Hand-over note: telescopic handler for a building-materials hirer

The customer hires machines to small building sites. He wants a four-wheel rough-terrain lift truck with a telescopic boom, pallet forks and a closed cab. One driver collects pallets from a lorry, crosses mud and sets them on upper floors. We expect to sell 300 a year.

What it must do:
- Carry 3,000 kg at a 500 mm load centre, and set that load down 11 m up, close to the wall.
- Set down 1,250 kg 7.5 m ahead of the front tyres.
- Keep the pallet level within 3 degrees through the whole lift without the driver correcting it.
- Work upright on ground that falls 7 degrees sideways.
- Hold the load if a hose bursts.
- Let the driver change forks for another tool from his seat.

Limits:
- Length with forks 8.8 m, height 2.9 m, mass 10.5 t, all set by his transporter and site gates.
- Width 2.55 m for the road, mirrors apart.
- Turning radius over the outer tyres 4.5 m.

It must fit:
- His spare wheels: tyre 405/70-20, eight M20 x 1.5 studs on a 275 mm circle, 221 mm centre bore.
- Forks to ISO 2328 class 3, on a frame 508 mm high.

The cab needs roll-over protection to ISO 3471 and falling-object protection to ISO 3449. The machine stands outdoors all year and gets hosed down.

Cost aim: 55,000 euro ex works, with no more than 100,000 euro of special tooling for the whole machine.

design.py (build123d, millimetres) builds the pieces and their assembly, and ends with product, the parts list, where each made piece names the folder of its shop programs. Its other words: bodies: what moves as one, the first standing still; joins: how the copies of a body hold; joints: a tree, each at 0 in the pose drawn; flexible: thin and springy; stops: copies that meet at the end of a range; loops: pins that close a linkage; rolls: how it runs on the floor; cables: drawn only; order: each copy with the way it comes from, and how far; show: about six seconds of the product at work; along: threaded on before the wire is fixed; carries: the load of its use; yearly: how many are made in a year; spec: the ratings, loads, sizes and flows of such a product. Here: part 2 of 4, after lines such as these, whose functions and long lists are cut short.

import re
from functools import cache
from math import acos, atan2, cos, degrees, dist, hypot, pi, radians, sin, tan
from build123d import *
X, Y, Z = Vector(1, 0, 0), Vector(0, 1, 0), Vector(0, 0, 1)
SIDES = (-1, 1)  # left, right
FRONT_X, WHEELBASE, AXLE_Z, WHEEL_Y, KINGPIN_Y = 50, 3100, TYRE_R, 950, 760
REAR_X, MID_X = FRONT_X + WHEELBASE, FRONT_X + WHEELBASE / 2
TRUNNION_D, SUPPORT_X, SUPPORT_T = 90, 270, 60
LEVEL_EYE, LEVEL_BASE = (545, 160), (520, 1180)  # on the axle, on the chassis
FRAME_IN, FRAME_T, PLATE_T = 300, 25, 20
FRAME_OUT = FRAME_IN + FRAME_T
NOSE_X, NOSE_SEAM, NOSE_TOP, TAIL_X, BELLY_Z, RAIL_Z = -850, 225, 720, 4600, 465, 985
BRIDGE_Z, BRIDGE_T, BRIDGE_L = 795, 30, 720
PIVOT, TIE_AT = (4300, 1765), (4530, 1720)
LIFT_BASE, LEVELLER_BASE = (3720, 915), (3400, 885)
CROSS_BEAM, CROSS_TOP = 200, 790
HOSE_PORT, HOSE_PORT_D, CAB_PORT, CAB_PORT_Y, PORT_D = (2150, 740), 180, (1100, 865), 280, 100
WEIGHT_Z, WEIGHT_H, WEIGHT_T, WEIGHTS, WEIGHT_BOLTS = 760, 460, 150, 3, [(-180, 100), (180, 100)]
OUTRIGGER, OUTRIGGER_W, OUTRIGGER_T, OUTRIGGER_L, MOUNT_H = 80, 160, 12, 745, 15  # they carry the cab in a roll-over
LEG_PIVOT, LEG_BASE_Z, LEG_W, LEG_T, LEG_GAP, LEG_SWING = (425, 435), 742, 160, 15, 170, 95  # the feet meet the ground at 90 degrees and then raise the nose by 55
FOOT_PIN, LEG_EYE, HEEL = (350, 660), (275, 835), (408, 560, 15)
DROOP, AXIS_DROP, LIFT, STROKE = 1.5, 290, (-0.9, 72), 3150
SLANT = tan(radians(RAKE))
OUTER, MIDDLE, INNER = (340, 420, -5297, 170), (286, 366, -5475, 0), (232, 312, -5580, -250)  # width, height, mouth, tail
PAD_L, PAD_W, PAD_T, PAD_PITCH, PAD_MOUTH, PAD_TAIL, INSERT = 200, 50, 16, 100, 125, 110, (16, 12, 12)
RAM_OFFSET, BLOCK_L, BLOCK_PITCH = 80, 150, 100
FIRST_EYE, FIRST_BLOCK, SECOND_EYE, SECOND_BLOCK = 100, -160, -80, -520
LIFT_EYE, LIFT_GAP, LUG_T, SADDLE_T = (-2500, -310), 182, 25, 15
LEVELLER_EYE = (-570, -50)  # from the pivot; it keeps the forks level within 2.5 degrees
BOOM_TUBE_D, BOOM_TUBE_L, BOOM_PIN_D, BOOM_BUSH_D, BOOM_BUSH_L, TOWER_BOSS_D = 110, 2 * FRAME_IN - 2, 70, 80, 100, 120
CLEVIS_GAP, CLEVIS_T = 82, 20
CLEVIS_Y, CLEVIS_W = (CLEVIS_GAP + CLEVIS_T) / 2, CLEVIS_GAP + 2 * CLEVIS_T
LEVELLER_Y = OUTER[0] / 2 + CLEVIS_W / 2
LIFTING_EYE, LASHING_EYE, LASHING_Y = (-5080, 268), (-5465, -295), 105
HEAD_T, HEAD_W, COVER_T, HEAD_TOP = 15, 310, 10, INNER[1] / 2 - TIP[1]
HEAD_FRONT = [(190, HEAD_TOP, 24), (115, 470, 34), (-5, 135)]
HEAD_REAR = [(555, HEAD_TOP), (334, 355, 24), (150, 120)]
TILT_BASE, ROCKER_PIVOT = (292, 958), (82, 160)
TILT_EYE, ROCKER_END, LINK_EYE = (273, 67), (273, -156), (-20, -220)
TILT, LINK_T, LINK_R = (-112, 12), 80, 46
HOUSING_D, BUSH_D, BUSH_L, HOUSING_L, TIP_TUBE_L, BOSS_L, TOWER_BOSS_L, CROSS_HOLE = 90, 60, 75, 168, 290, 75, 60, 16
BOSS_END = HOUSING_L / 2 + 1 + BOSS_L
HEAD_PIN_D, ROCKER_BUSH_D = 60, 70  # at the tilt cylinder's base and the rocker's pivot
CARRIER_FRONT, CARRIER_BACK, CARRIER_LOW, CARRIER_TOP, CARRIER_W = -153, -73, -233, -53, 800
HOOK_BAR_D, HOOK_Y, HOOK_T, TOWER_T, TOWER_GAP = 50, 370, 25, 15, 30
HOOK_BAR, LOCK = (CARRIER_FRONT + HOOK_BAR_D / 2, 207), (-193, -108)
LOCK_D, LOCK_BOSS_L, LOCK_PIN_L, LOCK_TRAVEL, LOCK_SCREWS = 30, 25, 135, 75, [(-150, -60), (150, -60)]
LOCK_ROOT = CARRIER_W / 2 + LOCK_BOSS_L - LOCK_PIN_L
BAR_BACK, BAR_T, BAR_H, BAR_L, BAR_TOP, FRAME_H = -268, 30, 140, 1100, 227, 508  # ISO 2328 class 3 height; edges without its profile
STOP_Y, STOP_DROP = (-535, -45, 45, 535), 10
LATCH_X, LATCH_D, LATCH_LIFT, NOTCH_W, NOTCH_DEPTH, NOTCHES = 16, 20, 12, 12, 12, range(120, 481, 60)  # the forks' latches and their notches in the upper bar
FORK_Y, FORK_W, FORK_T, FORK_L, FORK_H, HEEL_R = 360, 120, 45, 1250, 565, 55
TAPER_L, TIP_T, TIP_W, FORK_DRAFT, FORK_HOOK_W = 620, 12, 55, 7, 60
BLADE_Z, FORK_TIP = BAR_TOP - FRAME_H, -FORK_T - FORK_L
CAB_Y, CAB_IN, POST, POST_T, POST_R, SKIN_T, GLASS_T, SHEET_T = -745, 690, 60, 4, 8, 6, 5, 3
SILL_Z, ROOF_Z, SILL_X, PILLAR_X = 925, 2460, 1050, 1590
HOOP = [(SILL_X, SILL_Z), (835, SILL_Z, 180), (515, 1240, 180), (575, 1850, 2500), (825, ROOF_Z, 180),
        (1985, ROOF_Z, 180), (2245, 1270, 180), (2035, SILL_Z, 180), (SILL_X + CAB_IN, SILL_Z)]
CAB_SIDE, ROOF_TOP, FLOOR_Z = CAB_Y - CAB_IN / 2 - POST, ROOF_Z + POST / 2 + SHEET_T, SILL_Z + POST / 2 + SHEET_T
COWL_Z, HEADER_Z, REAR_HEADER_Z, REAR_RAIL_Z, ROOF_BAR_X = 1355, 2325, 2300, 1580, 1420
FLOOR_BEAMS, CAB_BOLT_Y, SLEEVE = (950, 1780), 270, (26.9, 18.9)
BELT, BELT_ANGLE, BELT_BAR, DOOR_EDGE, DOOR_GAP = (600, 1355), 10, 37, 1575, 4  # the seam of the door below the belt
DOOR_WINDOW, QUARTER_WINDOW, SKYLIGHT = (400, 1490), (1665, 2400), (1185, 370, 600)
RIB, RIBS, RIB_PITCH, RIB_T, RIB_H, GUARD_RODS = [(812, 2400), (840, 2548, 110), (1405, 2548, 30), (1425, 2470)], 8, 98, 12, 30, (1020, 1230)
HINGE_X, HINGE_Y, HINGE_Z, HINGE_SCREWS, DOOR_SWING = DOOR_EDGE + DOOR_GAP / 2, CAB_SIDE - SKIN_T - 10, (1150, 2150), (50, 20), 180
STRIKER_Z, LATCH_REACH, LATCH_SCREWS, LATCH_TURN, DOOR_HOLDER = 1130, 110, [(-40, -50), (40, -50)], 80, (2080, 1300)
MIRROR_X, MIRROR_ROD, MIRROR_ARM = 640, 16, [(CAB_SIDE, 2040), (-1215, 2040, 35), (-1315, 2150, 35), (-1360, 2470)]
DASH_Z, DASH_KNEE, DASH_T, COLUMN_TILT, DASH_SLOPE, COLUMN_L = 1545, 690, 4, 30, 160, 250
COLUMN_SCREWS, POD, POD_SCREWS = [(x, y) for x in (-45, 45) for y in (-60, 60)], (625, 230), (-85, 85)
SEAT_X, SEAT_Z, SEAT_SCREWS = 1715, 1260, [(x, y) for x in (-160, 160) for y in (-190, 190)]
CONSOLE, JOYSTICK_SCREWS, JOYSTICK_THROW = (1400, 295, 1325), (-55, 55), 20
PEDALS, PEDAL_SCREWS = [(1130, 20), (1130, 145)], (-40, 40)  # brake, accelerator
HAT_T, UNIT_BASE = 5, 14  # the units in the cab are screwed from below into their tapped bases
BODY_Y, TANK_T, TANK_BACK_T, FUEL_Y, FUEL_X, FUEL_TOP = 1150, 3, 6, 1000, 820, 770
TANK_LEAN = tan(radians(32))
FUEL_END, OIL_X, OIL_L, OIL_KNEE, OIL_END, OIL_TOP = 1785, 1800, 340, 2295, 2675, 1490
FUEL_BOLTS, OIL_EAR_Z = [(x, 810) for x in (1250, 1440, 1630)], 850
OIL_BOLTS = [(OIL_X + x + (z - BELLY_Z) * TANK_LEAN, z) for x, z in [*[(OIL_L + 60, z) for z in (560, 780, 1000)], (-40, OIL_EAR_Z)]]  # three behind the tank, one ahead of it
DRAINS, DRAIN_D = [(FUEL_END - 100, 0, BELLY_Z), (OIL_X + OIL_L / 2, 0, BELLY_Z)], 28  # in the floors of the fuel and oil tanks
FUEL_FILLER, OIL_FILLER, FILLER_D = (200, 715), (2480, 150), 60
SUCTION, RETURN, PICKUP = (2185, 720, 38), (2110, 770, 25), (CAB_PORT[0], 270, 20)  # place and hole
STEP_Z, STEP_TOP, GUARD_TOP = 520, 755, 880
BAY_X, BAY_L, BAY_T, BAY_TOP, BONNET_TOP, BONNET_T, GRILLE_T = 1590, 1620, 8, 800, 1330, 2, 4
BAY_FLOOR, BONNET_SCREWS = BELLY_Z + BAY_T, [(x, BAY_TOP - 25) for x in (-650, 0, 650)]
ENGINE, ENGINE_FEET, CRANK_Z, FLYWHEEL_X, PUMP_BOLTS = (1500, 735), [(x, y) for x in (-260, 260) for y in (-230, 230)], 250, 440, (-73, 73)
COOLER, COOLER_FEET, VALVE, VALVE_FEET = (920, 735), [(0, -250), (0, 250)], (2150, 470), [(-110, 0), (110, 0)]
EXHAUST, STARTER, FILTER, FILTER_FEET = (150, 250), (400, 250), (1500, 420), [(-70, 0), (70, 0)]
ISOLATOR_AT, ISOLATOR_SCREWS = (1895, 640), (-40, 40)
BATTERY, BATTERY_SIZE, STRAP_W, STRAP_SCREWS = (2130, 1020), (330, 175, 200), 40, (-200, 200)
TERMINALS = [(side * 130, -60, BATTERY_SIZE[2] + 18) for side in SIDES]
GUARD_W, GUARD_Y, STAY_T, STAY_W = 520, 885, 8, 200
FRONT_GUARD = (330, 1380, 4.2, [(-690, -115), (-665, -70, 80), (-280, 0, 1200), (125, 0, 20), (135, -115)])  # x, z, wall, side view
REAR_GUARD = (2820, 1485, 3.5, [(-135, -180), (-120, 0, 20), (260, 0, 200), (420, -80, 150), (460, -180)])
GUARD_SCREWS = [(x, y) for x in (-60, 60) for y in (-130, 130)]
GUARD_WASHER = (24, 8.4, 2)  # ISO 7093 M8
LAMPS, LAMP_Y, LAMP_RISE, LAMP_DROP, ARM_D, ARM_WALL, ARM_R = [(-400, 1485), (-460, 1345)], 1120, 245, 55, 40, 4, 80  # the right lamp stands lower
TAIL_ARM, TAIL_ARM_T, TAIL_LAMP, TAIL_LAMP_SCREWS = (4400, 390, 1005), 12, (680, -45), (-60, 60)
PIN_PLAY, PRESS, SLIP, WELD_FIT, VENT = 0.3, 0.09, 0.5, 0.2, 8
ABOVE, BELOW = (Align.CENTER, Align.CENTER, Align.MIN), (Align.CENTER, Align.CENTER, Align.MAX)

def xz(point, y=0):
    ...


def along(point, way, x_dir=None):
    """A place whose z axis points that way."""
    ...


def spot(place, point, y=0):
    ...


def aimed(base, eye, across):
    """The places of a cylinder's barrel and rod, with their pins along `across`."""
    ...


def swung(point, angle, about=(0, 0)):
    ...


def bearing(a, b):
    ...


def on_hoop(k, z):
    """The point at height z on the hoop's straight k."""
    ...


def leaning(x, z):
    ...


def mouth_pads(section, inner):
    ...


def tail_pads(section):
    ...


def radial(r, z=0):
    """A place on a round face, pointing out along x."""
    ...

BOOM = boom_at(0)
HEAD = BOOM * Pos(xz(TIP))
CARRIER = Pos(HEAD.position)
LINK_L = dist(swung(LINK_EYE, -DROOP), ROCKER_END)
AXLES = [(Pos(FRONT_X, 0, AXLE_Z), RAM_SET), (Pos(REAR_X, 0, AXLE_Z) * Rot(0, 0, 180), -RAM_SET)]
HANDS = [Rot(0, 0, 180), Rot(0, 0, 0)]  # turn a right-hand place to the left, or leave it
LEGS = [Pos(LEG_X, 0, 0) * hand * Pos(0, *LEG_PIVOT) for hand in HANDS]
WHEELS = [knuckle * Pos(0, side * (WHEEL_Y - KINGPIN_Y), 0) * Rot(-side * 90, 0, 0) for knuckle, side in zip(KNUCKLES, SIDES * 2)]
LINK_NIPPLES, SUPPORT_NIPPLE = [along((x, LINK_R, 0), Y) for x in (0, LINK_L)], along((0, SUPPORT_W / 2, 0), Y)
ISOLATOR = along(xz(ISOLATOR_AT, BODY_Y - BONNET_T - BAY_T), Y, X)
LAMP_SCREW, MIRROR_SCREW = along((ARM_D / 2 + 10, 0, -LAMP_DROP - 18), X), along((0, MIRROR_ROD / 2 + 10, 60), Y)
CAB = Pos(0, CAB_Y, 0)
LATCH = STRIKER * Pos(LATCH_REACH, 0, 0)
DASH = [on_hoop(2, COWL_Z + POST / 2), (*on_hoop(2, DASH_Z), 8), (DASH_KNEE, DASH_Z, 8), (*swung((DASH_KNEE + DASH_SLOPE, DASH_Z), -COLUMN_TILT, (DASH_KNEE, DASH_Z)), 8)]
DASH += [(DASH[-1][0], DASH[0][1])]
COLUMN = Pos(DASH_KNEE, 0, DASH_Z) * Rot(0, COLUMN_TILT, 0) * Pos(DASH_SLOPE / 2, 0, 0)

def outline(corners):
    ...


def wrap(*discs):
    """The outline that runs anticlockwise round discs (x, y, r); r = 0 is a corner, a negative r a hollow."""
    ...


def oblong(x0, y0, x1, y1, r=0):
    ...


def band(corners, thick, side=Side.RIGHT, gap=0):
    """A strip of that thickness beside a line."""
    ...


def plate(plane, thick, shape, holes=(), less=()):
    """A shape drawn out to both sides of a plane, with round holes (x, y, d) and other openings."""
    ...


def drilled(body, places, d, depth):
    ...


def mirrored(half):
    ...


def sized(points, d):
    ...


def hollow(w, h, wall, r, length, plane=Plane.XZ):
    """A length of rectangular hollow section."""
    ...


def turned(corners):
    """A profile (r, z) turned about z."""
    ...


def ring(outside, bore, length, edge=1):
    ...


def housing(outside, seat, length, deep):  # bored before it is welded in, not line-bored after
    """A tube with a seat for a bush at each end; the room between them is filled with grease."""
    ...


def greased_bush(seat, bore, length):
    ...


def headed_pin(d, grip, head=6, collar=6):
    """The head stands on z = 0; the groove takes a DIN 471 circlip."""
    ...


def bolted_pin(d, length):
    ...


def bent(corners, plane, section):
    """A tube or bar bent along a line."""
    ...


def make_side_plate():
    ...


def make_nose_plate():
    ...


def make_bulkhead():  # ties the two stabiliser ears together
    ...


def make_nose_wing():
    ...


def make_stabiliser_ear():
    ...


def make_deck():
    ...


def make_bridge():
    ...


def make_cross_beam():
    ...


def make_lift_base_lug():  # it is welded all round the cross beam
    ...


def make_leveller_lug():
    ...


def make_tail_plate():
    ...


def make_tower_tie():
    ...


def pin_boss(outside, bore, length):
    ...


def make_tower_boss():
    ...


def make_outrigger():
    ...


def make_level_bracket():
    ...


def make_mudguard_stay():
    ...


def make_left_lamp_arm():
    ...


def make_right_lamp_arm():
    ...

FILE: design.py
def make_lashing_eye():
    top = -MIDDLE[1] / 2 - LASHING_EYE[1]
    return plate(Plane.XZ, 20, wrap((0, 0, 50), (75, top, 0), (-15, top, 0)), [(0, 0, 56)])


def make_saddle():
    return plate(Plane.XY, SADDLE_T, oblong(-300, -135, 300, 135, 40))

def make_lift_lug():
    top = -OUTER[1] / 2 - SADDLE_T - LIFT_EYE[1]
    return plate(Plane.XZ, LUG_T, wrap((0, 0, 72), (250, top - 15, 0), (250, top, 0), (-250, top, 0), (-250, top - 15, 0)), [(0, 0, 70)])


def make_boom_cheek():
    shape = wrap((0, 0, 100), (*LEVELLER_EYE, 48), (-600, -440, 30), (10, -440, 30), (70, -150, -30))
    return plate(Plane.XZ, CLEVIS_T, shape, [(0, 0, BOOM_TUBE_D + WELD_FIT), (*LEVELLER_EYE, 40)])


def make_leveller_arm():
    return plate(Plane.XZ, CLEVIS_T, wrap((0, 0, 100), (*LEVELLER_EYE, 48)), [(0, 0, BOOM_TUBE_D + WELD_FIT), (*LEVELLER_EYE, 40)])


def make_boom_tube():
    return housing(BOOM_TUBE_D, BOOM_BUSH_D, BOOM_TUBE_L, BOOM_BUSH_L)


def make_boom_bush():
    return ring(BOOM_BUSH_D + PRESS, BOOM_PIN_D, BOOM_BUSH_L)


def make_boom_pin():
    return bolted_pin(BOOM_PIN_D, 2 * (FRAME_IN + TOWER_BOSS_L))


def make_lift_pin():
    return headed_pin(70, LIFT_GAP + 2 * LUG_T, head=10)


def make_outer_ram_pin():
    return headed_pin(40, OUTER[0])


def make_middle_ram_pin():
    return headed_pin(40, MIDDLE[0])


def make_wear_pad():  # tapped for its inserts
    with BuildPart() as part:
        Box(PAD_L, PAD_W, PAD_T, align=ABOVE)
        with GridLocations(PAD_PITCH, 0, 2, 1):
            Cylinder(INSERT[0] / 2, PAD_T, align=ABOVE, mode=Mode.SUBTRACT)
    return part.part


# ---------------------------------------------------------------- boom head, linkage, carrier and forks

def make_head_plate():
    shape = outline(HEAD_REAR[::-1] + HEAD_FRONT) + wrap((0, 0, 68), (*HEAD_REAR[-1], 0), (*HEAD_FRONT[-1], 0))
    return plate(Plane.XZ, HEAD_T, shape, sized([(0, 0), TILT_BASE, ROCKER_PIVOT], HOUSING_D + WELD_FIT))


def make_head_cover():
    return plate(Plane.XZ, HEAD_W, band([HEAD_REAR[0], *HEAD_FRONT], COVER_T))


def make_head_rib():
    start = (HEAD_REAR[0][0] - 5 * SLANT, HEAD_TOP - 5)
    return plate(Plane.XZ, (HEAD_W - INNER[0]) / 2, band([start, *HEAD_REAR[1:]], COVER_T, Side.LEFT))


def make_head_boss():
    return pin_boss(HOUSING_D, HEAD_PIN_D, BOSS_L)


def make_head_pin():
    return bolted_pin(HEAD_PIN_D, 2 * BOSS_END)


def make_tip_tube():
    return housing(HOUSING_D, BUSH_D, TIP_TUBE_L, BUSH_L)


def make_rocker_tube():
    return housing(HOUSING_D, ROCKER_BUSH_D, HOUSING_L, BUSH_L)


def make_rocker_bush():
    return ring(ROCKER_BUSH_D + PRESS, HEAD_PIN_D, BUSH_L)


def make_rocker_plate():
    shape = wrap((*ROCKER_PIVOT, 66), (*ROCKER_END, 50), (*TILT_EYE, 52))
    return plate(Plane.XZ, CLEVIS_T, shape, [(*ROCKER_PIVOT, HOUSING_D + WELD_FIT), *sized([ROCKER_END, TILT_EYE], 50)])


def make_link():
    return drilled(plate(Plane.XY, LINK_T, wrap((0, 0, LINK_R), (LINK_L, 0, LINK_R)), sized([(0, 0), (LINK_L, 0)], BUSH_D)), LINK_NIPPLES, 6, 25)


def make_link_bush():
    return greased_bush(BUSH_D, 50, BUSH_L)


def make_link_pin():
    return headed_pin(50, CLEVIS_W)


def make_carrier_pin():
    return headed_pin(50, TIP_TUBE_L + 2 + 2 * LUG_T)


def make_carrier_beam():
    middle = (CARRIER_TOP + CARRIER_LOW) / 2
    beam = hollow(CARRIER_BACK - CARRIER_FRONT, CARRIER_TOP - CARRIER_LOW, 10, 15, CARRIER_W)
    return drilled(beam, [along(((CARRIER_FRONT - CARRIER_BACK) / 2, y, LOCK[1] + z - middle), X) for y, z in LOCK_SCREWS], 10, 15)


def make_carrier_end():
    return plate(Plane.XZ, 12, outline([(CARRIER_FRONT, CARRIER_LOW), (-35, CARRIER_LOW, 6), (-35, CARRIER_TOP, 20), (CARRIER_FRONT, CARRIER_TOP, 14)]), [(-113, -200, 12)])


def make_carrier_lug():
    shape = wrap((0, 0, 62), (CARRIER_FRONT + 15, CARRIER_TOP, 0), (CARRIER_BACK, CARRIER_TOP, 0), (CARRIER_BACK, CARRIER_LOW + 35, 0), (CARRIER_BACK + 12, CARRIER_LOW + 35, 0))
    return plate(Plane.XZ, LUG_T, shape, [(0, 0, 50)])


def make_link_lug():
    return plate(Plane.XZ, CLEVIS_T, wrap((*LINK_EYE, 48), (CARRIER_BACK, -100, 0), (CARRIER_BACK, CARRIER_LOW, 0)), [(*LINK_EYE, 50)])


def make_carrier_tower():
    shape = wrap((*HOOK_BAR, 55), (*LOCK, 45), (LOCK[0] - 35, CARRIER_LOW + 10, 10), (CARRIER_FRONT, CARRIER_LOW, 0), (CARRIER_FRONT, CARRIER_TOP, 0), (CARRIER_BACK, CARRIER_TOP, 0))
    return plate(Plane.XZ, TOWER_T, shape, [(*HOOK_BAR, HOOK_BAR_D + WELD_FIT), (*LOCK, LOCK_D + SLIP)])


def make_hook_bar():
    with BuildPart() as part:
        Cylinder(HOOK_BAR_D / 2, TOWER_GAP + 2 * TOWER_T + 16)
    return part.part


def make_lock_boss():
    return ring(64, LOCK_D, LOCK_BOSS_L, edge=2)


def make_lock_pin():
    r = (LOCK_D - PIN_PLAY) / 2
    return turned([(6, 0), (r - 1, 0), (r, 1), (r, LOCK_PIN_L - 4), (r - 4, LOCK_PIN_L), (0, LOCK_PIN_L), (0, 28), (6, 28)])


def make_hook_plate():
    x, z = HOOK_BAR
    low, notch, jaw = BAR_TOP - FRAME_H + 28, BAR_TOP - 28, HOOK_BAR_D / 2 + SLIP / 2
    shape = wrap((x, z, 78), (BAR_BACK + 26, notch, 0), (BAR_BACK, notch, 0), (BAR_BACK, low, 0), (x - jaw, low, 0), (x - jaw, z - 35, 0), (x + 68, z - 25, 10))
    return plate(Plane.XZ, HOOK_T, shape, [(*LOCK, LOCK_D + SLIP)], less=[wrap((x, z - SLIP / 2, jaw), (x, z - 60, jaw))])


def make_lower_bar():
    with BuildPart() as part:
        Box(BAR_T, BAR_L, BAR_H)
    return part.part


def make_upper_bar():
    with BuildPart() as part:
        add(drilled(make_lower_bar(), [along((BAR_T / 2, y, BAR_H / 2 - STOP_DROP), X) for y in STOP_Y], 8, 22))
        with Locations(*[(0, side * y, BAR_H / 2) for y in NOTCHES for side in SIDES]):
            Box(2 * BAR_T, NOTCH_W, 2 * NOTCH_DEPTH, mode=Mode.SUBTRACT)
    return part.part

def make_fork():  # the edges lean in for the die
    """The origin lies where the shank's back meets the level of the blade's top."""
    half, lean = FORK_T / 2, FORK_T * tan(radians(FORK_DRAFT))
    bar = outline(mirrored([(half, FORK_W / 2), (-half, FORK_W / 2 - lean, 3)]))
    with BuildPart() as part:
        add(bent([(-half, FORK_H), (-half, -half, HEEL_R), (FORK_TIP, -half)], Plane.XZ, bar.rotate(Axis.Z, -90)))
        add(plate(Plane.XZ, FORK_W, outline([(FORK_TIP, -TIP_T), (FORK_TIP, -FORK_T), (FORK_TIP + TAPER_L, -FORK_T)])), mode=Mode.SUBTRACT)
        for side in SIDES:
            edge = Plane.XY.rotated((side * FORK_DRAFT, 0, 0)).move(Pos(FORK_TIP, side * FORK_W / 2, -FORK_T))
            add(plate(edge, 4 * FORK_T, outline([(-10, side * (TIP_W - FORK_W) / 2), (-10, side * 5), (TAPER_L + 90, side * 5)])), mode=Mode.SUBTRACT)
    return part.part


def make_fork_latch():  # screwed into the upper hook; z = 0 is the top of the bar
    return turned([(5.05, 1), (LATCH_D / 2, 1), (LATCH_D / 2, 36), (13, 36), (13, 46), (3.05, 46), (3.05, 40), (7.5, 40), (7.5, 6), (5.05, 6)])


def make_latch_pin():  # a spring in the latch presses it down
    return turned([(0, -10), (4, -10), (5, -9), (5, 6), (7.4, 6), (7.4, 9), (3, 9), (3, 46.5), (14, 46.5), (14, 64, 4), (0, 64)])


def make_upper_hook():  # tapped for its latch
    back = BAR_T + 1.5
    hook = plate(Plane.XZ, FORK_HOOK_W, outline([(0, 0), (back, 0), (back, -18), (back + 20, -18, 4), (back + 20, 32, 20), (0, 36)]))
    return drilled(hook, [(LATCH_X, 0, 0)], LATCH_D, 40)


def make_lower_hook():
    back, outer = BAR_T + 1.5, HEEL_R + FORK_T / 2
    shape = outline([(-outer, -32), (back + 20, -32, 16), (back + 20, 16, 4), (back, 16), (back, -2), (-outer, -2)])
    return plate(Plane.XZ, FORK_HOOK_W, shape, [(-outer, outer - FORK_T, 2 * outer)])


# ---------------------------------------------------------------- cab

def make_hoop():
    with BuildSketch() as tube:
        RectangleRounded(POST, POST, POST_R)
        RectangleRounded(POST - 2 * POST_T, POST - 2 * POST_T, POST_R - POST_T, mode=Mode.SUBTRACT)
    return bent(HOOP, Plane.XZ, tube.sketch)


def post(length):
    """A square tube along y, with a vent."""
    return drilled(hollow(POST, POST, POST_T, POST_R, length), [(0, 0, -POST / 2)], VENT, 8)


def make_cross_member():
    return post(CAB_IN)


def make_floor_beam():
    return drilled(hollow(POST, POST, POST_T, POST_R, CAB_IN), [(0, side * CAB_BOLT_Y, 0) for side in SIDES], 27, POST)


def make_crush_sleeve():  # 3/4 inch pipe
    return ring(*SLEEVE, POST, edge=0)


def make_pillar():
    return post(ROOF_Z - SILL_Z - POST)


def make_floor_pan():
    line = [on_hoop(5, REAR_RAIL_Z + 10), *HOOP[6:8], *HOOP[1:3], on_hoop(2, COWL_Z)]
    with BuildPart() as part:
        add(plate(Plane.XZ, CAB_IN + 30, band(line, SHEET_T, gap=POST / 2)))
        with Locations(*[(PILLAR_X, side * (CAB_IN + POST) / 2, FLOOR_Z) for side in SIDES]):
            Box(POST + 1, POST + 1, 20, mode=Mode.SUBTRACT)
        with Locations(*[(x, side * CAB_BOLT_Y, FLOOR_Z) for x in FLOOR_BEAMS for side in SIDES]):
            Cylinder(9, 20, mode=Mode.SUBTRACT)
        with Locations(*[(x, y + k, FLOOR_Z) for x, y in PEDALS for k in PEDAL_SCREWS]):
            Cylinder(3.3, 20, mode=Mode.SUBTRACT)
        with Locations((CAB_PORT[0], CAB_PORT_Y, FLOOR_Z)):
            Cylinder(PORT_D / 2, 20, mode=Mode.SUBTRACT)
    return part.part

def make_roof():
    with BuildPart() as part:
        add(plate(Plane.XZ, CAB_IN + 90, band([on_hoop(3, HEADER_Z - 8), *HOOP[4:6], on_hoop(5, REAR_HEADER_Z - 8)], SHEET_T, Side.LEFT, POST / 2)))
        with BuildSketch(Plane((SKYLIGHT[0], 0, ROOF_TOP))):
            RectangleRounded(*SKYLIGHT[1:], 40)
        extrude(amount=-SHEET_T, mode=Mode.SUBTRACT)
    return part.part


def cab_side(inset):
    """The hoop's line, moved in."""
    with BuildSketch() as sketch:
        add(outline(HOOP[1:-1]))
        offset(amount=-inset)
    return sketch.sketch


def make_guard_rib():
    rods = [(x, RIB[1][1] + RIB_H / 2, 12 + WELD_FIT) for x in GUARD_RODS]
    return plate(Plane.XZ, RIB_T, band(RIB, RIB_H, Side.LEFT), rods, less=[cab_side(-POST / 2 - SHEET_T)])


def make_guard_rod():
    with BuildPart() as part:
        Cylinder(6, (RIBS - 1) * RIB_PITCH + RIB_T)
    return part.part


def zone(x0, x1, above_belt, reach):
    """What lies between two uprights, from a line along the belt upward or downward."""
    z0, z1 = [BELT[1] + above_belt + (x - BELT[0]) * tan(radians(BELT_ANGLE)) for x in (x0, x1)]
    return outline([(x0, z0), (x1, z1), (x1, z1 + reach), (x0, z0 + reach)])


def window(span, lap=0):
    with BuildSketch() as sketch:
        add(cab_side(65 - lap))
        add(zone(span[0] - lap, span[1] + lap, -lap, 2000), mode=Mode.INTERSECT)
        fillet([v for v in sketch.vertices() if min(abs(v.X - span[0] + lap), abs(v.X - span[1] - lap), abs(v.Y - BELT[1] + lap - (v.X - BELT[0]) * tan(radians(BELT_ANGLE)))) < 0.01], 20 + lap)
    return sketch.sketch


def hinge_screws(side, z):
    return [(HINGE_X + side * HINGE_SCREWS[0], z + k * HINGE_SCREWS[1]) for k in SIDES]


def skin(x0, x1, reach, screws, less=()):
    return plate(Plane.XZ, SKIN_T, cab_side(10) & zone(x0, x1, -BELT_BAR, reach), sized(screws, 6), less)


def make_door_frame():  # the door shuts on the hoop without a seal
    return skin(0, DOOR_EDGE, 2000, hinge_screws(-1, HINGE_Z[1]), [window(DOOR_WINDOW)])


def make_door_panel():
    screws = hinge_screws(-1, HINGE_Z[0]) + [(at.X, at.Z) for at in (spot(LATCH, screw) for screw in LATCH_SCREWS)]
    return drilled(skin(0, DOOR_EDGE, -2000, screws), [along(LATCH.position - CAB_SIDE * Y, Y)], 30, SKIN_T)


def make_quarter_frame():
    return skin(DOOR_EDGE + DOOR_GAP, 2400, 2000, hinge_screws(1, HINGE_Z[1]), [window(QUARTER_WINDOW)])


def make_quarter_panel():
    return skin(DOOR_EDGE + DOOR_GAP, 2400, -2000, [*hinge_screws(1, HINGE_Z[0]), DOOR_HOLDER])


def make_boom_side_panel():
    return plate(Plane.XZ, SHEET_T, cab_side(10), less=[window(DOOR_WINDOW), window(QUARTER_WINDOW)])


def make_door_rail():
    return hollow(30, 30, 2, 4, 860, Plane.YZ)


def make_striker():
    return plate(Plane.XZ, 6, oblong(0, -15, 35, 15))


def make_door_pane():
    return plate(Plane.XZ, GLASS_T, window(DOOR_WINDOW, 15))


def make_quarter_pane():
    return plate(Plane.XZ, GLASS_T, window(QUARTER_WINDOW, 15))


def make_windscreen():
    return plate(Plane.XZ, CAB_IN + 40, band([on_hoop(2, COWL_Z + 5), HOOP[3], on_hoop(3, HEADER_Z - 12)], GLASS_T, Side.LEFT, POST / 2))


def make_rear_pane():
    return plate(Plane.XY, GLASS_T, oblong(-350, -CAB_IN / 2 - 20, 350, CAB_IN / 2 + 20, 20))


def make_roof_pane():
    return plate(Plane.XY, GLASS_T, oblong(-SKYLIGHT[1] / 2 - 15, -SKYLIGHT[2] / 2 - 15, SKYLIGHT[1] / 2 + 15, SKYLIGHT[2] / 2 + 15, 50))


def hinge_leaf(side):
    """The fixed leaf (side 1) carries the pin; the axis is z."""
    with BuildPart() as part:
        add(plate(Plane.XZ.offset(-8), 4, oblong(side * 12, -32, side * 62, 32), [(side * HINGE_SCREWS[0], k * HINGE_SCREWS[1], 6.6) for k in SIDES]))
        for z, high in ((-24, 16), (24, 16)) if side > 0 else ((0, 31.6),):
            add(plate(Plane.XY.offset(z), high, wrap((0, 0, 8), (side * 16, 8, 2))))
        Cylinder(4 if side > 0 else 4.1, 64, mode=Mode.ADD if side > 0 else Mode.SUBTRACT)
    return part.part


def make_latch_base():
    with BuildPart() as part:
        add(plate(Plane.XZ.offset(-2), 4, oblong(-50, -62, 50, 28, 8), [(0, 0, 40), *sized(LATCH_SCREWS, 6.6)]))
        with Locations(along((0, 0, 0), Y)):
            add(turned([(17.1, 0), (22, 0), (22, 25), (14.1, 25), (14.1, 3.2), (17.1, 3.2)]))
    return part.part


def make_latch_lever():
    """A lever inside the cab, a wing outside."""
    with BuildPart() as part:
        add(plate(Plane.XZ.offset(-28.2), 6, wrap((0, 0, 18), (-85, 0, 10)) + wrap((0, 0, 18), (110, 0, 10))))
        with Locations(along((0, 0, 0), Y)):
            add(turned([(0, -SKIN_T), (14, -SKIN_T), (14, 0.5), (17, 0.5), (17, 3), (14, 3), (14, 28), (0, 28)]))
        add(plate(Plane.XY, 8, outline([(-13, -SKIN_T), (-13, -SKIN_T - 17, 5), (13, -SKIN_T - 17, 5), (13, -SKIN_T)])))
    return part.part


def make_door_holder():
    high = 2 * (CAB_SIDE - SKIN_T - HINGE_Y)
    return turned([(0, -SKIN_T), (3, -SKIN_T), (3, 0), (12.5, 0), (12.5, high), (0, high)])


def make_mirror_arm():
    with BuildSketch() as rod:
        Circle(MIRROR_ROD / 2)
    return bent(MIRROR_ARM, Plane.YZ, rod.sketch)


def make_mirror():
    """A screw sets it on its arm, which lies along z."""
    with BuildPart() as part:
        add(plate(Plane.YZ.offset(35), 44, oblong(-125, -180, 45, 180, 28)))
        fillet(part.faces().sort_by(Axis.X)[0].edges(), 18)
        with Locations((3, 0, 60)):
            Box(34, 32, 50)
        Cylinder(MIRROR_ROD / 2, 200, mode=Mode.SUBTRACT)
        with Locations(MIRROR_SCREW):
            Cylinder(3, 12, align=BELOW, mode=Mode.SUBTRACT)
    return part.part


def make_dashboard():
    screws = [COLUMN * Pos(x, y, 0) for x, y in COLUMN_SCREWS] + [Pos(POD[0], POD[1] + y, DASH_Z) for y in POD_SCREWS]
    return drilled(drilled(plate(Plane.XZ, CAB_IN, band(DASH, DASH_T)), screws, 9, 8), [COLUMN, Pos(*POD, DASH_Z)], 50, 8)


def unit_base(length, width, screws, d=8):
    return plate(Plane.XY.offset(UNIT_BASE / 2), UNIT_BASE, oblong(-length / 2, -width / 2, length / 2, width / 2, 10), sized(screws, d))


def make_instrument_pod():
    with BuildPart() as part:
        add(unit_base(100, 200, [(0, y) for y in POD_SCREWS]))
        add(plate(Plane.XZ, 140, outline([(-50, 0), (50, 0), (80, 70, 12), (-20, 70, 60)])))
    return part.part


def make_steering_column():
    """With the metering unit and the travel lever."""
    with BuildPart() as part:
        add(unit_base(116, 146, COLUMN_SCREWS))
        add(turned([(0, 0), (55, 0), (55, 120, 30), (25, 120), (25, COLUMN_L - 90), (10, COLUMN_L - 90), (10, COLUMN_L - 49.6), (16, COLUMN_L - 49.6), (16, COLUMN_L - 42), (0, COLUMN_L - 42)]))
        with Locations(along((0, 0, 30), (-1, 0.6, 0.55))):
            add(turned([(0, 0), (8, 0), (8, 150), (17, 190, 30), (17, 260, 14), (0, 260)]))
    return part.part


def make_steering_wheel():
    with BuildPart() as part:
        Torus(175, 15)
        with Locations((0, 0, -89.8)):
            add(ring(70, 20.2, 40, edge=0))
        with PolarLocations(0, 3, start_angle=180):
            with Locations(along((25, 0, -68), (150, 0, 68))):
                Cylinder(11, 164, align=ABOVE)
    return part.part


def hat(plane, length, high, wide):
    return plate(plane, wide, band([(-length / 2, -high), (-length / 2, 0, 12), (length / 2, 0, 12), (length / 2, -high)], HAT_T))


def make_seat_box():
    return drilled(hat(Plane.YZ, 460, SEAT_Z - FLOOR_Z, 400), SEAT_SCREWS, 9, 8)


def make_console():
    return drilled(drilled(hat(Plane.XZ, 430, CONSOLE[2] - FLOOR_Z, 90), [(x, 0) for x in JOYSTICK_SCREWS], 9, 8), [(0, 0)], 40, 8)


def make_seat():
    with BuildPart() as part:
        add(plate(Plane.XZ, 470, outline([(-290, 90, 30), (250, 90, 30), (325, 680, 45), (225, 700, 45), (140, 200, 40), (-290, 225, 50)])))
        fillet([edge for face in part.faces().filter_by(Axis.Y) for edge in face.edges()], 25)
        add(unit_base(360, 420, SEAT_SCREWS))
        Box(300, 300, 100, align=ABOVE)
    return part.part


def make_joystick_base():
    gate = 9 / cos(radians(JOYSTICK_THROW))
    with BuildPart() as part:
        add(unit_base(140, 70, [(x, 0) for x in JOYSTICK_SCREWS]))
        Box(76, 60, 60, align=ABOVE)
        add(plate(Plane.XZ, 18.4, outline([(-gate, 25), (gate, 25), (gate + 35 * tan(radians(JOYSTICK_THROW)), 60), (-gate - 35 * tan(radians(JOYSTICK_THROW)), 60)])), mode=Mode.SUBTRACT)
        with Locations((0, 0, 25)):
            Cylinder(15.1, 40.4, rotation=(90, 0, 0), mode=Mode.SUBTRACT)
    return part.part


def make_joystick():
    with BuildPart() as part:
        Cylinder(15, 40, rotation=(90, 0, 0))
        add(turned([(0, 0), (9, 0), (9, 70), (20, 95, 20), (24, 185, 18), (0, 190)]))
    return part.part


def make_pedal():
    with BuildPart() as part:
        add(unit_base(80, 100, [(0, y) for y in PEDAL_SCREWS], 6))
        add(plate(Plane.XZ, 56, outline([(35, 0), (35, 25, 8), (-150, 160, 5), (-160, 148, 5), (-35, 50), (-35, 0)])))
    return part.part


# ---------------------------------------------------------------- tanks and engine bay

FUEL = [(FUEL_X, FUEL_TOP), (FUEL_X, BELLY_Z), (FUEL_END, BELLY_Z), leaning(FUEL_END, FUEL_TOP)]
OIL = [(OIL_KNEE, OIL_TOP), (OIL_KNEE, BELLY_Z + (OIL_KNEE - OIL_X) / TANK_LEAN), (OIL_X, BELLY_Z), (OIL_X + OIL_L, BELLY_Z),
       (OIL_END, BELLY_Z + (OIL_END - OIL_X - OIL_L) / TANK_LEAN), (OIL_END, OIL_TOP)]
FUEL_W, OIL_W = [y - FRAME_OUT - TANK_T - TANK_BACK_T for y in (FUEL_Y, BODY_Y)]


def short_of(a, b, by):
    """The point that far from a toward b."""
    return swung((a[0] + by, a[1]), bearing(a, b), a)


def make_fuel_tank_bottom():
    shell = plate(Plane.XZ, FUEL_W, band([short_of(*FUEL[:2], TANK_T), (*FUEL[1], 8), (*FUEL[2], 8), short_of(FUEL[3], FUEL[2], 5.5)], TANK_T, Side.LEFT))
    return drilled(drilled(shell, [along((FUEL_X, *FUEL_FILLER), X)], FILLER_D, 10), DRAINS[:1], DRAIN_D, 10)


def make_fuel_tank_top():
    return plate(Plane.XY, TANK_T, oblong(FUEL_X, -FUEL_W / 2, FUEL[3][0], FUEL_W / 2), [PICKUP])


def make_fuel_pickup():
    r, low = PICKUP[2] / 2, BELLY_Z + 15 - FUEL_TOP
    return turned([(0, low), (6, low), (6, -TANK_T), (r, -TANK_T), (r, 0), (25, 0), (25, 4), (16, 4), (16, 28), (0, 28)])


def make_fuel_tank_side():
    return plate(Plane.XZ, TANK_T, outline(FUEL))


def make_fuel_tank_back():
    ear = [(FUEL_BOLTS[-1][0] + 50, FUEL_TOP), (FUEL_BOLTS[-1][0] + 30, 845, 15), (FUEL_BOLTS[0][0] - 30, 845, 15), (FUEL_BOLTS[0][0] - 50, FUEL_TOP)]
    return plate(Plane.XZ, TANK_BACK_T, outline(FUEL + ear), sized(FUEL_BOLTS, 17.5))


def make_step_guard():
    front, wide = FUEL_X + 50, BODY_Y - FUEL_Y
    with BuildPart() as part:
        add(plate(Plane.XY.offset(BELLY_Z), 1000, band([(FUEL_X, wide), (FUEL_X, 0, 35), (2200, 0)], TANK_T, Side.LEFT)))
        with BuildSketch(Plane.XZ):
            add(outline([(FUEL_X, BELLY_Z), (FUEL_END, BELLY_Z), leaning(FUEL_END, GUARD_TOP), (FUEL_X, GUARD_TOP)]))
            add(outline([(front, STEP_Z, 8), (*leaning(FUEL_END - 30, STEP_Z), 8), (*leaning(FUEL_END - 30, STEP_TOP), 8), (front, STEP_TOP, 8)]), mode=Mode.SUBTRACT)
        extrude(amount=wide, both=True, mode=Mode.INTERSECT)
    return part.part


def make_step_tread():
    return plate(Plane.XY, 5, oblong(FUEL_X + 40, TANK_T, FUEL_END + 20, BODY_Y - FUEL_Y))


def make_oil_tank_front():
    shell = plate(Plane.XZ, OIL_W, band([short_of(*OIL[:2], TANK_T), (*OIL[1], 8), (*OIL[2], 8), short_of(OIL[3], OIL[2], 2.6)], TANK_T, Side.LEFT))
    return drilled(shell, DRAINS[1:], DRAIN_D, 10)


def make_oil_tank_rear():
    shell = plate(Plane.XZ, OIL_W, band([OIL[3], (*OIL[4], 8), (*OIL[5], 70), OIL[0]], TANK_T, Side.LEFT))
    return drilled(shell, [(*OIL_FILLER, OIL_TOP)], FILLER_D, 10)


def make_oil_tank_side():
    return plate(Plane.XZ, TANK_T, outline([*OIL[:5], (*OIL[5], 70)]))


def make_oil_tank_back():
    ear = [(OIL_X + OIL_L + 100, BELLY_Z, 15), (*leaning(OIL_X + OIL_L + 100, 1060), 15)]
    front_ear = [leaning(OIL_X, OIL_EAR_Z + 70), (*leaning(OIL_X - 80, OIL_EAR_Z + 30), 15), (*leaning(OIL_X - 80, OIL_EAR_Z - 50), 15), leaning(OIL_X, OIL_EAR_Z - 50)]
    return plate(Plane.XZ, TANK_BACK_T, outline([*OIL[:2], *front_ear, OIL[2], *ear, OIL[4], (*OIL[5], 70)]), [*sized(OIL_BOLTS, 17.5), SUCTION, RETURN])


def spigot(d):
    r = d / 2
    return turned([(r - 3, -TANK_BACK_T), (r, -TANK_BACK_T), (r, 0), (r + 6, 0), (r + 6, 4), (r, 4), (r, 50), (r + 1, 50), (r, 58), (r - 3, 58)])


def make_arch_filler():
    top = REAR_GUARD[1] + REAR_GUARD[3][0][1] - 3
    return plate(Plane.XZ, TANK_T, outline([leaning(OIL_X + OIL_L, 1090), (2700, 1250, 500), (2980, top - 8), (2980, top), leaning(OIL_X + OIL_L, top)]))


def make_filler():
    return turned([(0, -TANK_T), (FILLER_D / 2, -TANK_T), (FILLER_D / 2, 0), (35, 0), (35, 25), (45, 25), (45, 55, 10), (0, 55)])


def make_drain():  # a socket plug, flush in its boss
    return turned([(0, -TANK_T), (DRAIN_D / 2, -TANK_T), (DRAIN_D / 2, 0), (20, 0), (20, 12), (0, 12)])

def make_engine_tray():
    tray = plate(Plane.YZ.offset(BAY_X), BAY_L, band([(FRAME_OUT, BELLY_Z), (BODY_Y - BONNET_T, BELLY_Z, 24), (BODY_Y - BONNET_T, BAY_TOP)], BAY_T, Side.LEFT))
    tapped = [(BATTERY[0] + x, BATTERY[1], BELLY_Z) for x in STRAP_SCREWS] + [along((BAY_X + x, BODY_Y, z), Y) for x, z in BONNET_SCREWS]
    clear = [(FILTER[0] + x, FILTER[1] + y, BELLY_Z) for x, y in FILTER_FEET] + [ISOLATOR * Pos(x, 0, 0) for x in ISOLATOR_SCREWS]
    exhaust = (ENGINE[0] + EXHAUST[0], ENGINE[1] + EXHAUST[1], BELLY_Z)
    for places, d in ((tapped, 8), (clear, 9), ([(x, y, BELLY_Z) for x, y in BAY_BOLTS], 17.5), ([ISOLATOR], 40), ([exhaust], 90)):
        tray = drilled(tray, places, d, 20)
    return tray


def make_tray_end():
    side = BODY_Y - BONNET_T - BAY_T
    return plate(Plane.YZ, BAY_T, outline([(FRAME_OUT, BAY_FLOOR), (side, BAY_FLOOR, 16), (side, BAY_TOP), (FRAME_OUT, BAY_TOP)]))


BONNET = [(BODY_Y, BAY_TOP - 50), (BODY_Y, BONNET_TOP - 80, 120), (FRAME_OUT + 20, BONNET_TOP, 40), (FRAME_OUT + 20, RAIL_Z)]
BAY_BOLTS = [(at[0] + x, at[1] + y) for at, feet in ((ENGINE, ENGINE_FEET), (COOLER, COOLER_FEET), (VALVE, VALVE_FEET)) for x, y in feet]


def make_bonnet():  # screwed on, without hinges
    return drilled(plate(Plane.YZ, BAY_L, band(BONNET, BONNET_T, Side.LEFT)), [along((x, BODY_Y, z), Y) for x, z in BONNET_SCREWS], 9, 10)


def make_bonnet_end():
    shape = outline([(BODY_Y, BAY_TOP), *BONNET[1:3], (BONNET[3][0], BAY_TOP)])
    with BuildSketch() as slots:
        with Locations((745, 1018)):
            with GridLocations(220, 42, 3, 9):
                SlotOverall(200, 28)
    return plate(Plane.YZ, GRILLE_T, shape, less=[band(BONNET, BONNET_T, Side.LEFT), slots.sketch])


def make_engine():
    """Air cleaner and silencer lie along its head; the exhaust pipe leads down through the tray."""
    with BuildPart() as part:
        add(plate(Plane.YZ, 680, outline([(-130, 0, 20), (130, 0, 20), (190, 250, 40), (130, 460, 20), (130, 680, 40), (-130, 680, 40), (-130, 460, 20), (-190, 250, 40)])))
        with Locations(*[(x, 0, 0) for x, _ in ENGINE_FEET[::2]]):
            Box(80, 540, 30, align=ABOVE)
        with Locations(along((0, 0, CRANK_Z), X)):
            Cylinder(220, FLYWHEEL_X, align=ABOVE)
        with Locations((0, 210, 560), (0, -210, 560)):
            Cylinder(90, 480, rotation=(0, 90, 0))
        with Locations((*EXHAUST, 560)):
            Cylinder(30, 620, align=BELOW)
        with Locations(along((*STARTER, CRANK_Z), X)):
            Cylinder(50, 180, align=BELOW)
        with Locations(*ENGINE_FEET):
            Cylinder(8, 60, mode=Mode.SUBTRACT)
        with Locations(*[along((FLYWHEEL_X, y, CRANK_Z), X) for y in PUMP_BOLTS]):
            Cylinder(6, 60, mode=Mode.SUBTRACT)
    return part.part


def make_pump():  # travel pump and gear pump on an SAE B flange
    with BuildPart() as part:
        add(plate(Plane.YZ.offset(8), 16, oblong(-92, -65, 92, 65, 30), [(y, 0, 13.5) for y in PUMP_BOLTS]))
        add(plate(Plane.YZ.offset(130), 260, oblong(-52, -85, 52, 85, 25)))
        add(plate(Plane.YZ.offset(315), 110, oblong(-45, -60, 45, 60, 30)))
    return part.part


def make_cooler():
    with BuildPart() as part:
        Box(130, 680, 700, align=ABOVE)
        with Locations(along((0, 0, 370), X)):
            Cylinder(280, 150, align=ABOVE)
        with Locations(*COOLER_FEET):
            Cylinder(8, 60, mode=Mode.SUBTRACT)
    return part.part


def make_valve_bank():
    with BuildPart() as part:
        Box(380, 120, 110, align=ABOVE)
        with GridLocations(60, 0, 6, 1):
            Cylinder(20, 170, align=ABOVE)
        with Locations(*VALVE_FEET):
            Cylinder(8, 90, mode=Mode.SUBTRACT)
    return part.part


def make_oil_filter():
    with BuildPart() as part:
        add(unit_base(165, 80, FILTER_FEET))
        add(turned([(0, 0), (55, 0), (55, 80), (48, 80), (48, 260, 20), (0, 260)]))
    return part.part


def make_isolator():  # its key stands out through the tray's wall
    with BuildPart() as part:
        Box(110, 100, 60, align=BELOW)
        Cylinder(18, 20, align=ABOVE)
        Box(34, 10, 38, align=ABOVE)
        with Locations(*[(x, 0, 0) for x in ISOLATOR_SCREWS]):
            Cylinder(4, 12, align=BELOW, mode=Mode.SUBTRACT)
    return part.part


def make_battery():
    """Its strap lies between two ribs of the lid."""
    with BuildPart() as part:
        Box(*BATTERY_SIZE, align=ABOVE)
        fillet(part.edges().filter_by(Axis.Y).group_by(Axis.Z)[-1], 4)
        with Locations(*[(0, side * (STRAP_W + SLIP + 10) / 2, BATTERY_SIZE[2]) for side in SIDES]):
            Box(200, 10, 5, align=ABOVE)
        with Locations(*TERMINALS):
            Cylinder(9, 18, align=BELOW)
    return part.part


def make_battery_strap():
    end, top = (BATTERY_SIZE[0] + SLIP) / 2, BATTERY_SIZE[2]
    half = [(end + 50, 0), (end, 0, 6), (end, top, 3)]
    return drilled(plate(Plane.XZ, STRAP_W, band([*half, *[(-x, *rest) for x, *rest in half[::-1]]], 3)), [(x, 0) for x in STRAP_SCREWS], 9, 10)

def make_arm_grommet():
    bore = ARM_D - 2 * ARM_WALL
    return turned([(4.5, -4), (ARM_D / 2, -4), (ARM_D / 2, 0), (bore / 2, 0), (bore / 2, 15), (4.5, 15)])


def make_rubber_mount():
    return ring(60, 17, MOUNT_H, edge=0)


# ---------------------------------------------------------------- where pins, cylinders and screws go

def copies(piece, places):
    return [place * piece for place in places]


def pinned(centre, way, grip):
    """The place of a pin whose head faces that way, and of its circlip."""
    return along(centre + way * grip / 2, way), along(centre - way * (grip / 2 + SLIP), way)


def on_leg(leg, point):
    return (leg * Pos(0, *point)).position


def seats(tube, length, deep):
    return [tube * along((0, 0, k * (length / 2 - deep)), k * Z) for k in SIDES]


AXLE = AXLES[0][0]
BOOM_PIN = BOOM * Pos(0, 0, AXIS_DROP)
LIFT_ENDS = [xz(LIFT_BASE), spot(BOOM, LIFT_EYE)]
LEVELLER_ENDS = [xz(LEVELLER_BASE, LEVELLER_Y), spot(BOOM_PIN, LEVELLER_EYE, LEVELLER_Y)]
TILT_ENDS = [spot(HEAD, TILT_BASE), spot(HEAD, TILT_EYE)]
LINK_ENDS = [spot(CARRIER, LINK_EYE), spot(HEAD, ROCKER_END)]
LEG_ENDS = [[on_leg(leg, (0, LEG_BASE_Z - LEG_PIVOT[1])), on_leg(leg, LEG_EYE)] for leg in LEGS]
LEVEL_ENDS = [[Vector(FRONT_X, side * LEVEL_BASE[0], LEVEL_BASE[1]), Vector(FRONT_X, side * LEVEL_EYE[0], AXLE_Z + LEVEL_EYE[1])] for side in SIDES]
LEG_RAMS = [aimed(*ends, side * X) for ends, side in zip(LEG_ENDS, SIDES)]
LEVEL_RAMS = [aimed(*ends, -side * X) for ends, side in zip(LEVEL_ENDS, SIDES)]
FIRST_RAM, SECOND_RAM = [[BOOM * along((x, 0, side * RAM_OFFSET), X, -Z) for x in ends] for side, ends in ((1, (FIRST_BLOCK, FIRST_EYE)), (-1, (SECOND_BLOCK, SECOND_EYE)))]
LINK = along(LINK_ENDS[0], Y, LINK_ENDS[1] - LINK_ENDS[0])

STABILISER_PINS = [pinned(at, -X, LEG_GAP + 2 * PLATE_T) for leg, ends in zip(LEGS, LEG_ENDS) for at in (leg.position, ends[0])]
FOOT_PINS = [pinned(on_leg(leg, at), -X, LEG_W) for leg in LEGS for at in (FOOT_PIN, LEG_EYE)]
LINK_PINS = [pinned(at, -Y, CLEVIS_W) for at in (TILT_ENDS[1], *LINK_ENDS)]
CARRIER_PIN = pinned(CARRIER.position, -Y, TIP_TUBE_L + 2 + 2 * LUG_T)
CLEVIS_PINS = [pinned(at, -X, CLEVIS_W) for ends in LEVEL_ENDS for at in ends] + [pinned(at, Y, CLEVIS_W) for at in LEVELLER_ENDS]
RAM_PINS = [pinned(FIRST_RAM[1].position, -Y, OUTER[0]), pinned(SECOND_RAM[1].position, -Y, MIDDLE[0])]
LIFT_PINS = [pinned(at, -Y, LIFT_GAP + 2 * LUG_T) for at in LIFT_ENDS]

HEAD_PINS = [HEAD * along(xz(TILT_BASE), Y, X), HEAD * along(xz(ROCKER_PIVOT), Y, xz(swung((1, 0), 62)))]
TOWER_PIN = along(xz(PIVOT), Y, Z)
PIVOT_TUBES, TIP_TUBE = [*[leg * along((0, 0, 0), X, Y) for leg in LEGS], HEAD_PINS[1]], HEAD * along((0, 0, 0), Y, Z - X)
SUPPORTS = [axle * Pos(k * SUPPORT_X, 0, 0) for axle, _ in AXLES for k in SIDES]
NIPPLES = [*[tube * radial(HOUSING_D / 2) for tube in (*PIVOT_TUBES, TIP_TUBE)], TOWER_PIN * radial(BOOM_TUBE_D / 2),
           *[LINK * nipple for nipple in LINK_NIPPLES], *[support * SUPPORT_NIPPLE for support in SUPPORTS]]
RIM_HALVES = [wheel * Rot(turn, 0, 0) for wheel in WHEELS for turn in (0, 180)]
PADS = [BOOM * pad for pad in mouth_pads(OUTER, MIDDLE) + mouth_pads(MIDDLE, INNER) + tail_pads(MIDDLE) + tail_pads(INNER)]
INSERTS = [pad * Pos(k * PAD_PITCH / 2, 0, 0) for pad in PADS for k in SIDES]
FORKS = [CARRIER * Pos(BAR_BACK - BAR_T, side * FORK_Y, BLADE_Z) for side in SIDES]
LOCKS = [CARRIER * along(xz(LOCK, side * LOCK_ROOT), side * Y) for side in SIDES]
GUARDS = [(Pos(x, side * GUARD_Y, z), wall) for x, z, wall, _ in (FRONT_GUARD, REAR_GUARD) for side in SIDES]
HEAD_LAMPS = [Pos(x, side * LAMP_Y, z) for (x, z), side in zip(LAMPS, SIDES)]
TAIL_LAMPS = [along((TAIL_ARM[0], side * (TAIL_ARM[1] + TAIL_LAMP[0]), TAIL_ARM[2] + TAIL_LAMP[1]), X, Y) for side in SIDES]
CAB_MOUNTS = [(x, CAB_Y + side * CAB_BOLT_Y) for x in FLOOR_BEAMS for side in SIDES]
OUTRIGGER_TOP, SKIN_Y, INNER_SIDE = SILL_Z - POST / 2 - MOUNT_H, CAB_SIDE - SKIN_T / 2, 2 * CAB_Y - CAB_SIDE
PANE_Y = CAB_SIDE + GLASS_T / 2, INNER_SIDE + SHEET_T + GLASS_T / 2
FUEL_MID, OIL_MID = [-FRAME_OUT - TANK_BACK_T - w / 2 for w in (FUEL_W, OIL_W)]
FUEL_PICKUP = Pos(PICKUP[0], FUEL_MID + PICKUP[1], FUEL_TOP)
SEAT, JOYSTICK = CAB * Pos(SEAT_X, 0, SEAT_Z), CAB * Pos(*CONSOLE)
MIRROR_WAY = (Vector(0, *MIRROR_ARM[3]) - Vector(0, *MIRROR_ARM[2][:2])).normalized()
MIRROR = along(Vector(MIRROR_X, *MIRROR_ARM[3]) - MIRROR_WAY * 140, MIRROR_WAY, X)
PUMP = Pos(ENGINE[0] + FLYWHEEL_X, ENGINE[1], BAY_FLOOR + MOUNT_H + CRANK_Z)
GUARD_WASHERS = [guard * Pos(x, y, wall) for guard, wall in GUARDS for x, y in GUARD_SCREWS]
SCREWS_M8 = [
    *[washer * Pos(0, 0, GUARD_WASHER[2]) for washer in GUARD_WASHERS],  # 1-16 mudguards
    *[lamp * Pos(x, 0, 6) for lamp in TAIL_LAMPS for x in TAIL_LAMP_SCREWS],  # 17-20 tail lamps
    *[ISOLATOR * Pos(x, 0, BAY_T) for x in ISOLATOR_SCREWS],  # 21-22 isolator
    *[along((FILTER[0] + x, FILTER[1] + y, BELLY_Z), -Z) for x, y in FILTER_FEET],  # 23-24 oil filter
    *[CAB * COLUMN * along((x, y, -DASH_T), -Z) for x, y in COLUMN_SCREWS],  # 25-28 column
    *[CAB * along((POD[0], POD[1] + y, DASH_Z - DASH_T), -Z) for y in POD_SCREWS],  # 29-30 instruments
    *[SEAT * along((x, y, -HAT_T), -Z) for x, y in SEAT_SCREWS],  # 31-34 seat
    *[JOYSTICK * along((x, 0, -HAT_T), -Z) for x in JOYSTICK_SCREWS],  # 35-36 joystick
    *[CARRIER * along((BAR_BACK, y, BAR_TOP - STOP_DROP), X, Z) for y in STOP_Y]]  # 37-40 fork stops
BAY_SCREWS = [*[along((BAY_X + x, BODY_Y, z), Y) for x, z in BONNET_SCREWS], *[Pos(BATTERY[0] + x, BATTERY[1], BAY_FLOOR + 3) for x in STRAP_SCREWS]]
SCREWS_M6 = [
    *[along(xz(at, HINGE_Y + 6), -Y) for side in SIDES for z in HINGE_Z for at in hinge_screws(side, z)],  # 1-4 door, 5-8 quarter
    *[LATCH * along(xz(at, 4), Y) for at in LATCH_SCREWS],  # 9-10 latch
    *[CAB * along((x, y + k, FLOOR_Z - SHEET_T), -Z) for x, y in PEDALS for k in PEDAL_SCREWS],  # 11-14 pedals
    *[lamp * LAMP_SCREW for lamp in HEAD_LAMPS], MIRROR * MIRROR_SCREW]  # 15-17 bear on the arms


if __name__ == "__main__":
    assembly = Compound(children=[
        *copies(make_side_plate(), [Pos(0, side * (FRAME_IN + FRAME_T / 2), 0) for side in SIDES]),  # Side plate
        Pos(NOSE_X - PLATE_T / 2, 0, 0) * make_nose_plate(),  # Nose plate
        *copies(make_nose_wing(), [Pos(NOSE_X - PLATE_T / 2, 0, 0) * hand for hand in HANDS]),  # Nose wing
        *copies(make_stabiliser_ear(), [Pos(NOSE_X + LEG_GAP + PLATE_T / 2, 0, 0) * hand for hand in HANDS]),  # Stabiliser ear
        Pos(NOSE_X + LEG_GAP + PLATE_T / 2, 0, 0) * make_bulkhead(),  # Bulkhead
        Pos() * make_deck(),  # Deck
        *copies(make_bridge(), [Pos(x, 0, BRIDGE_Z + BRIDGE_T / 2) for x in (FRONT_X, MID_X, REAR_X)]),  # Bridge
        Pos(LIFT_BASE[0], 0, CROSS_TOP - CROSS_BEAM / 2) * make_cross_beam(),  # Cross beam
        *copies(make_lift_base_lug(), [Pos(xz(LIFT_BASE, side * (LIFT_GAP + LUG_T) / 2)) for side in SIDES]),  # Lift base lug
        *copies(make_leveller_lug(), [Pos(xz(LEVELLER_BASE, LEVELLER_Y + side * CLEVIS_Y)) for side in SIDES]),  # Leveller lug
        Pos(TAIL_X - PLATE_T / 2, 0, WEIGHT_Z) * make_tail_plate(),  # Tail plate
        along(xz(TIE_AT, -FRAME_IN), Y, -X) * make_tower_tie(),  # Tower tie
        *copies(make_tower_boss(), [TOWER_PIN * along((0, 0, side * FRAME_IN), side * Z, X) for side in SIDES]),  # Tower boss
        *copies(make_outrigger(), [Pos(x, -FRAME_OUT - OUTRIGGER_L / 2, OUTRIGGER_TOP - OUTRIGGER / 2) for x in FLOOR_BEAMS]),  # Outrigger
        *copies(make_level_bracket(), [Pos(FRONT_X + k * CLEVIS_Y, 0, 0) * hand for hand in HANDS for k in SIDES]),  # Level bracket
        *copies(make_mudguard_stay(), [Pos(x, 0, z) * hand for x, z, *_ in (FRONT_GUARD, REAR_GUARD) for hand in HANDS]),  # Mudguard stay
        Pos(LAMPS[0][0], 0, 0) * HANDS[0] * make_left_lamp_arm(),  # Left lamp arm
        Pos(LAMPS[1][0], 0, 0) * make_right_lamp_arm(),  # Right lamp arm
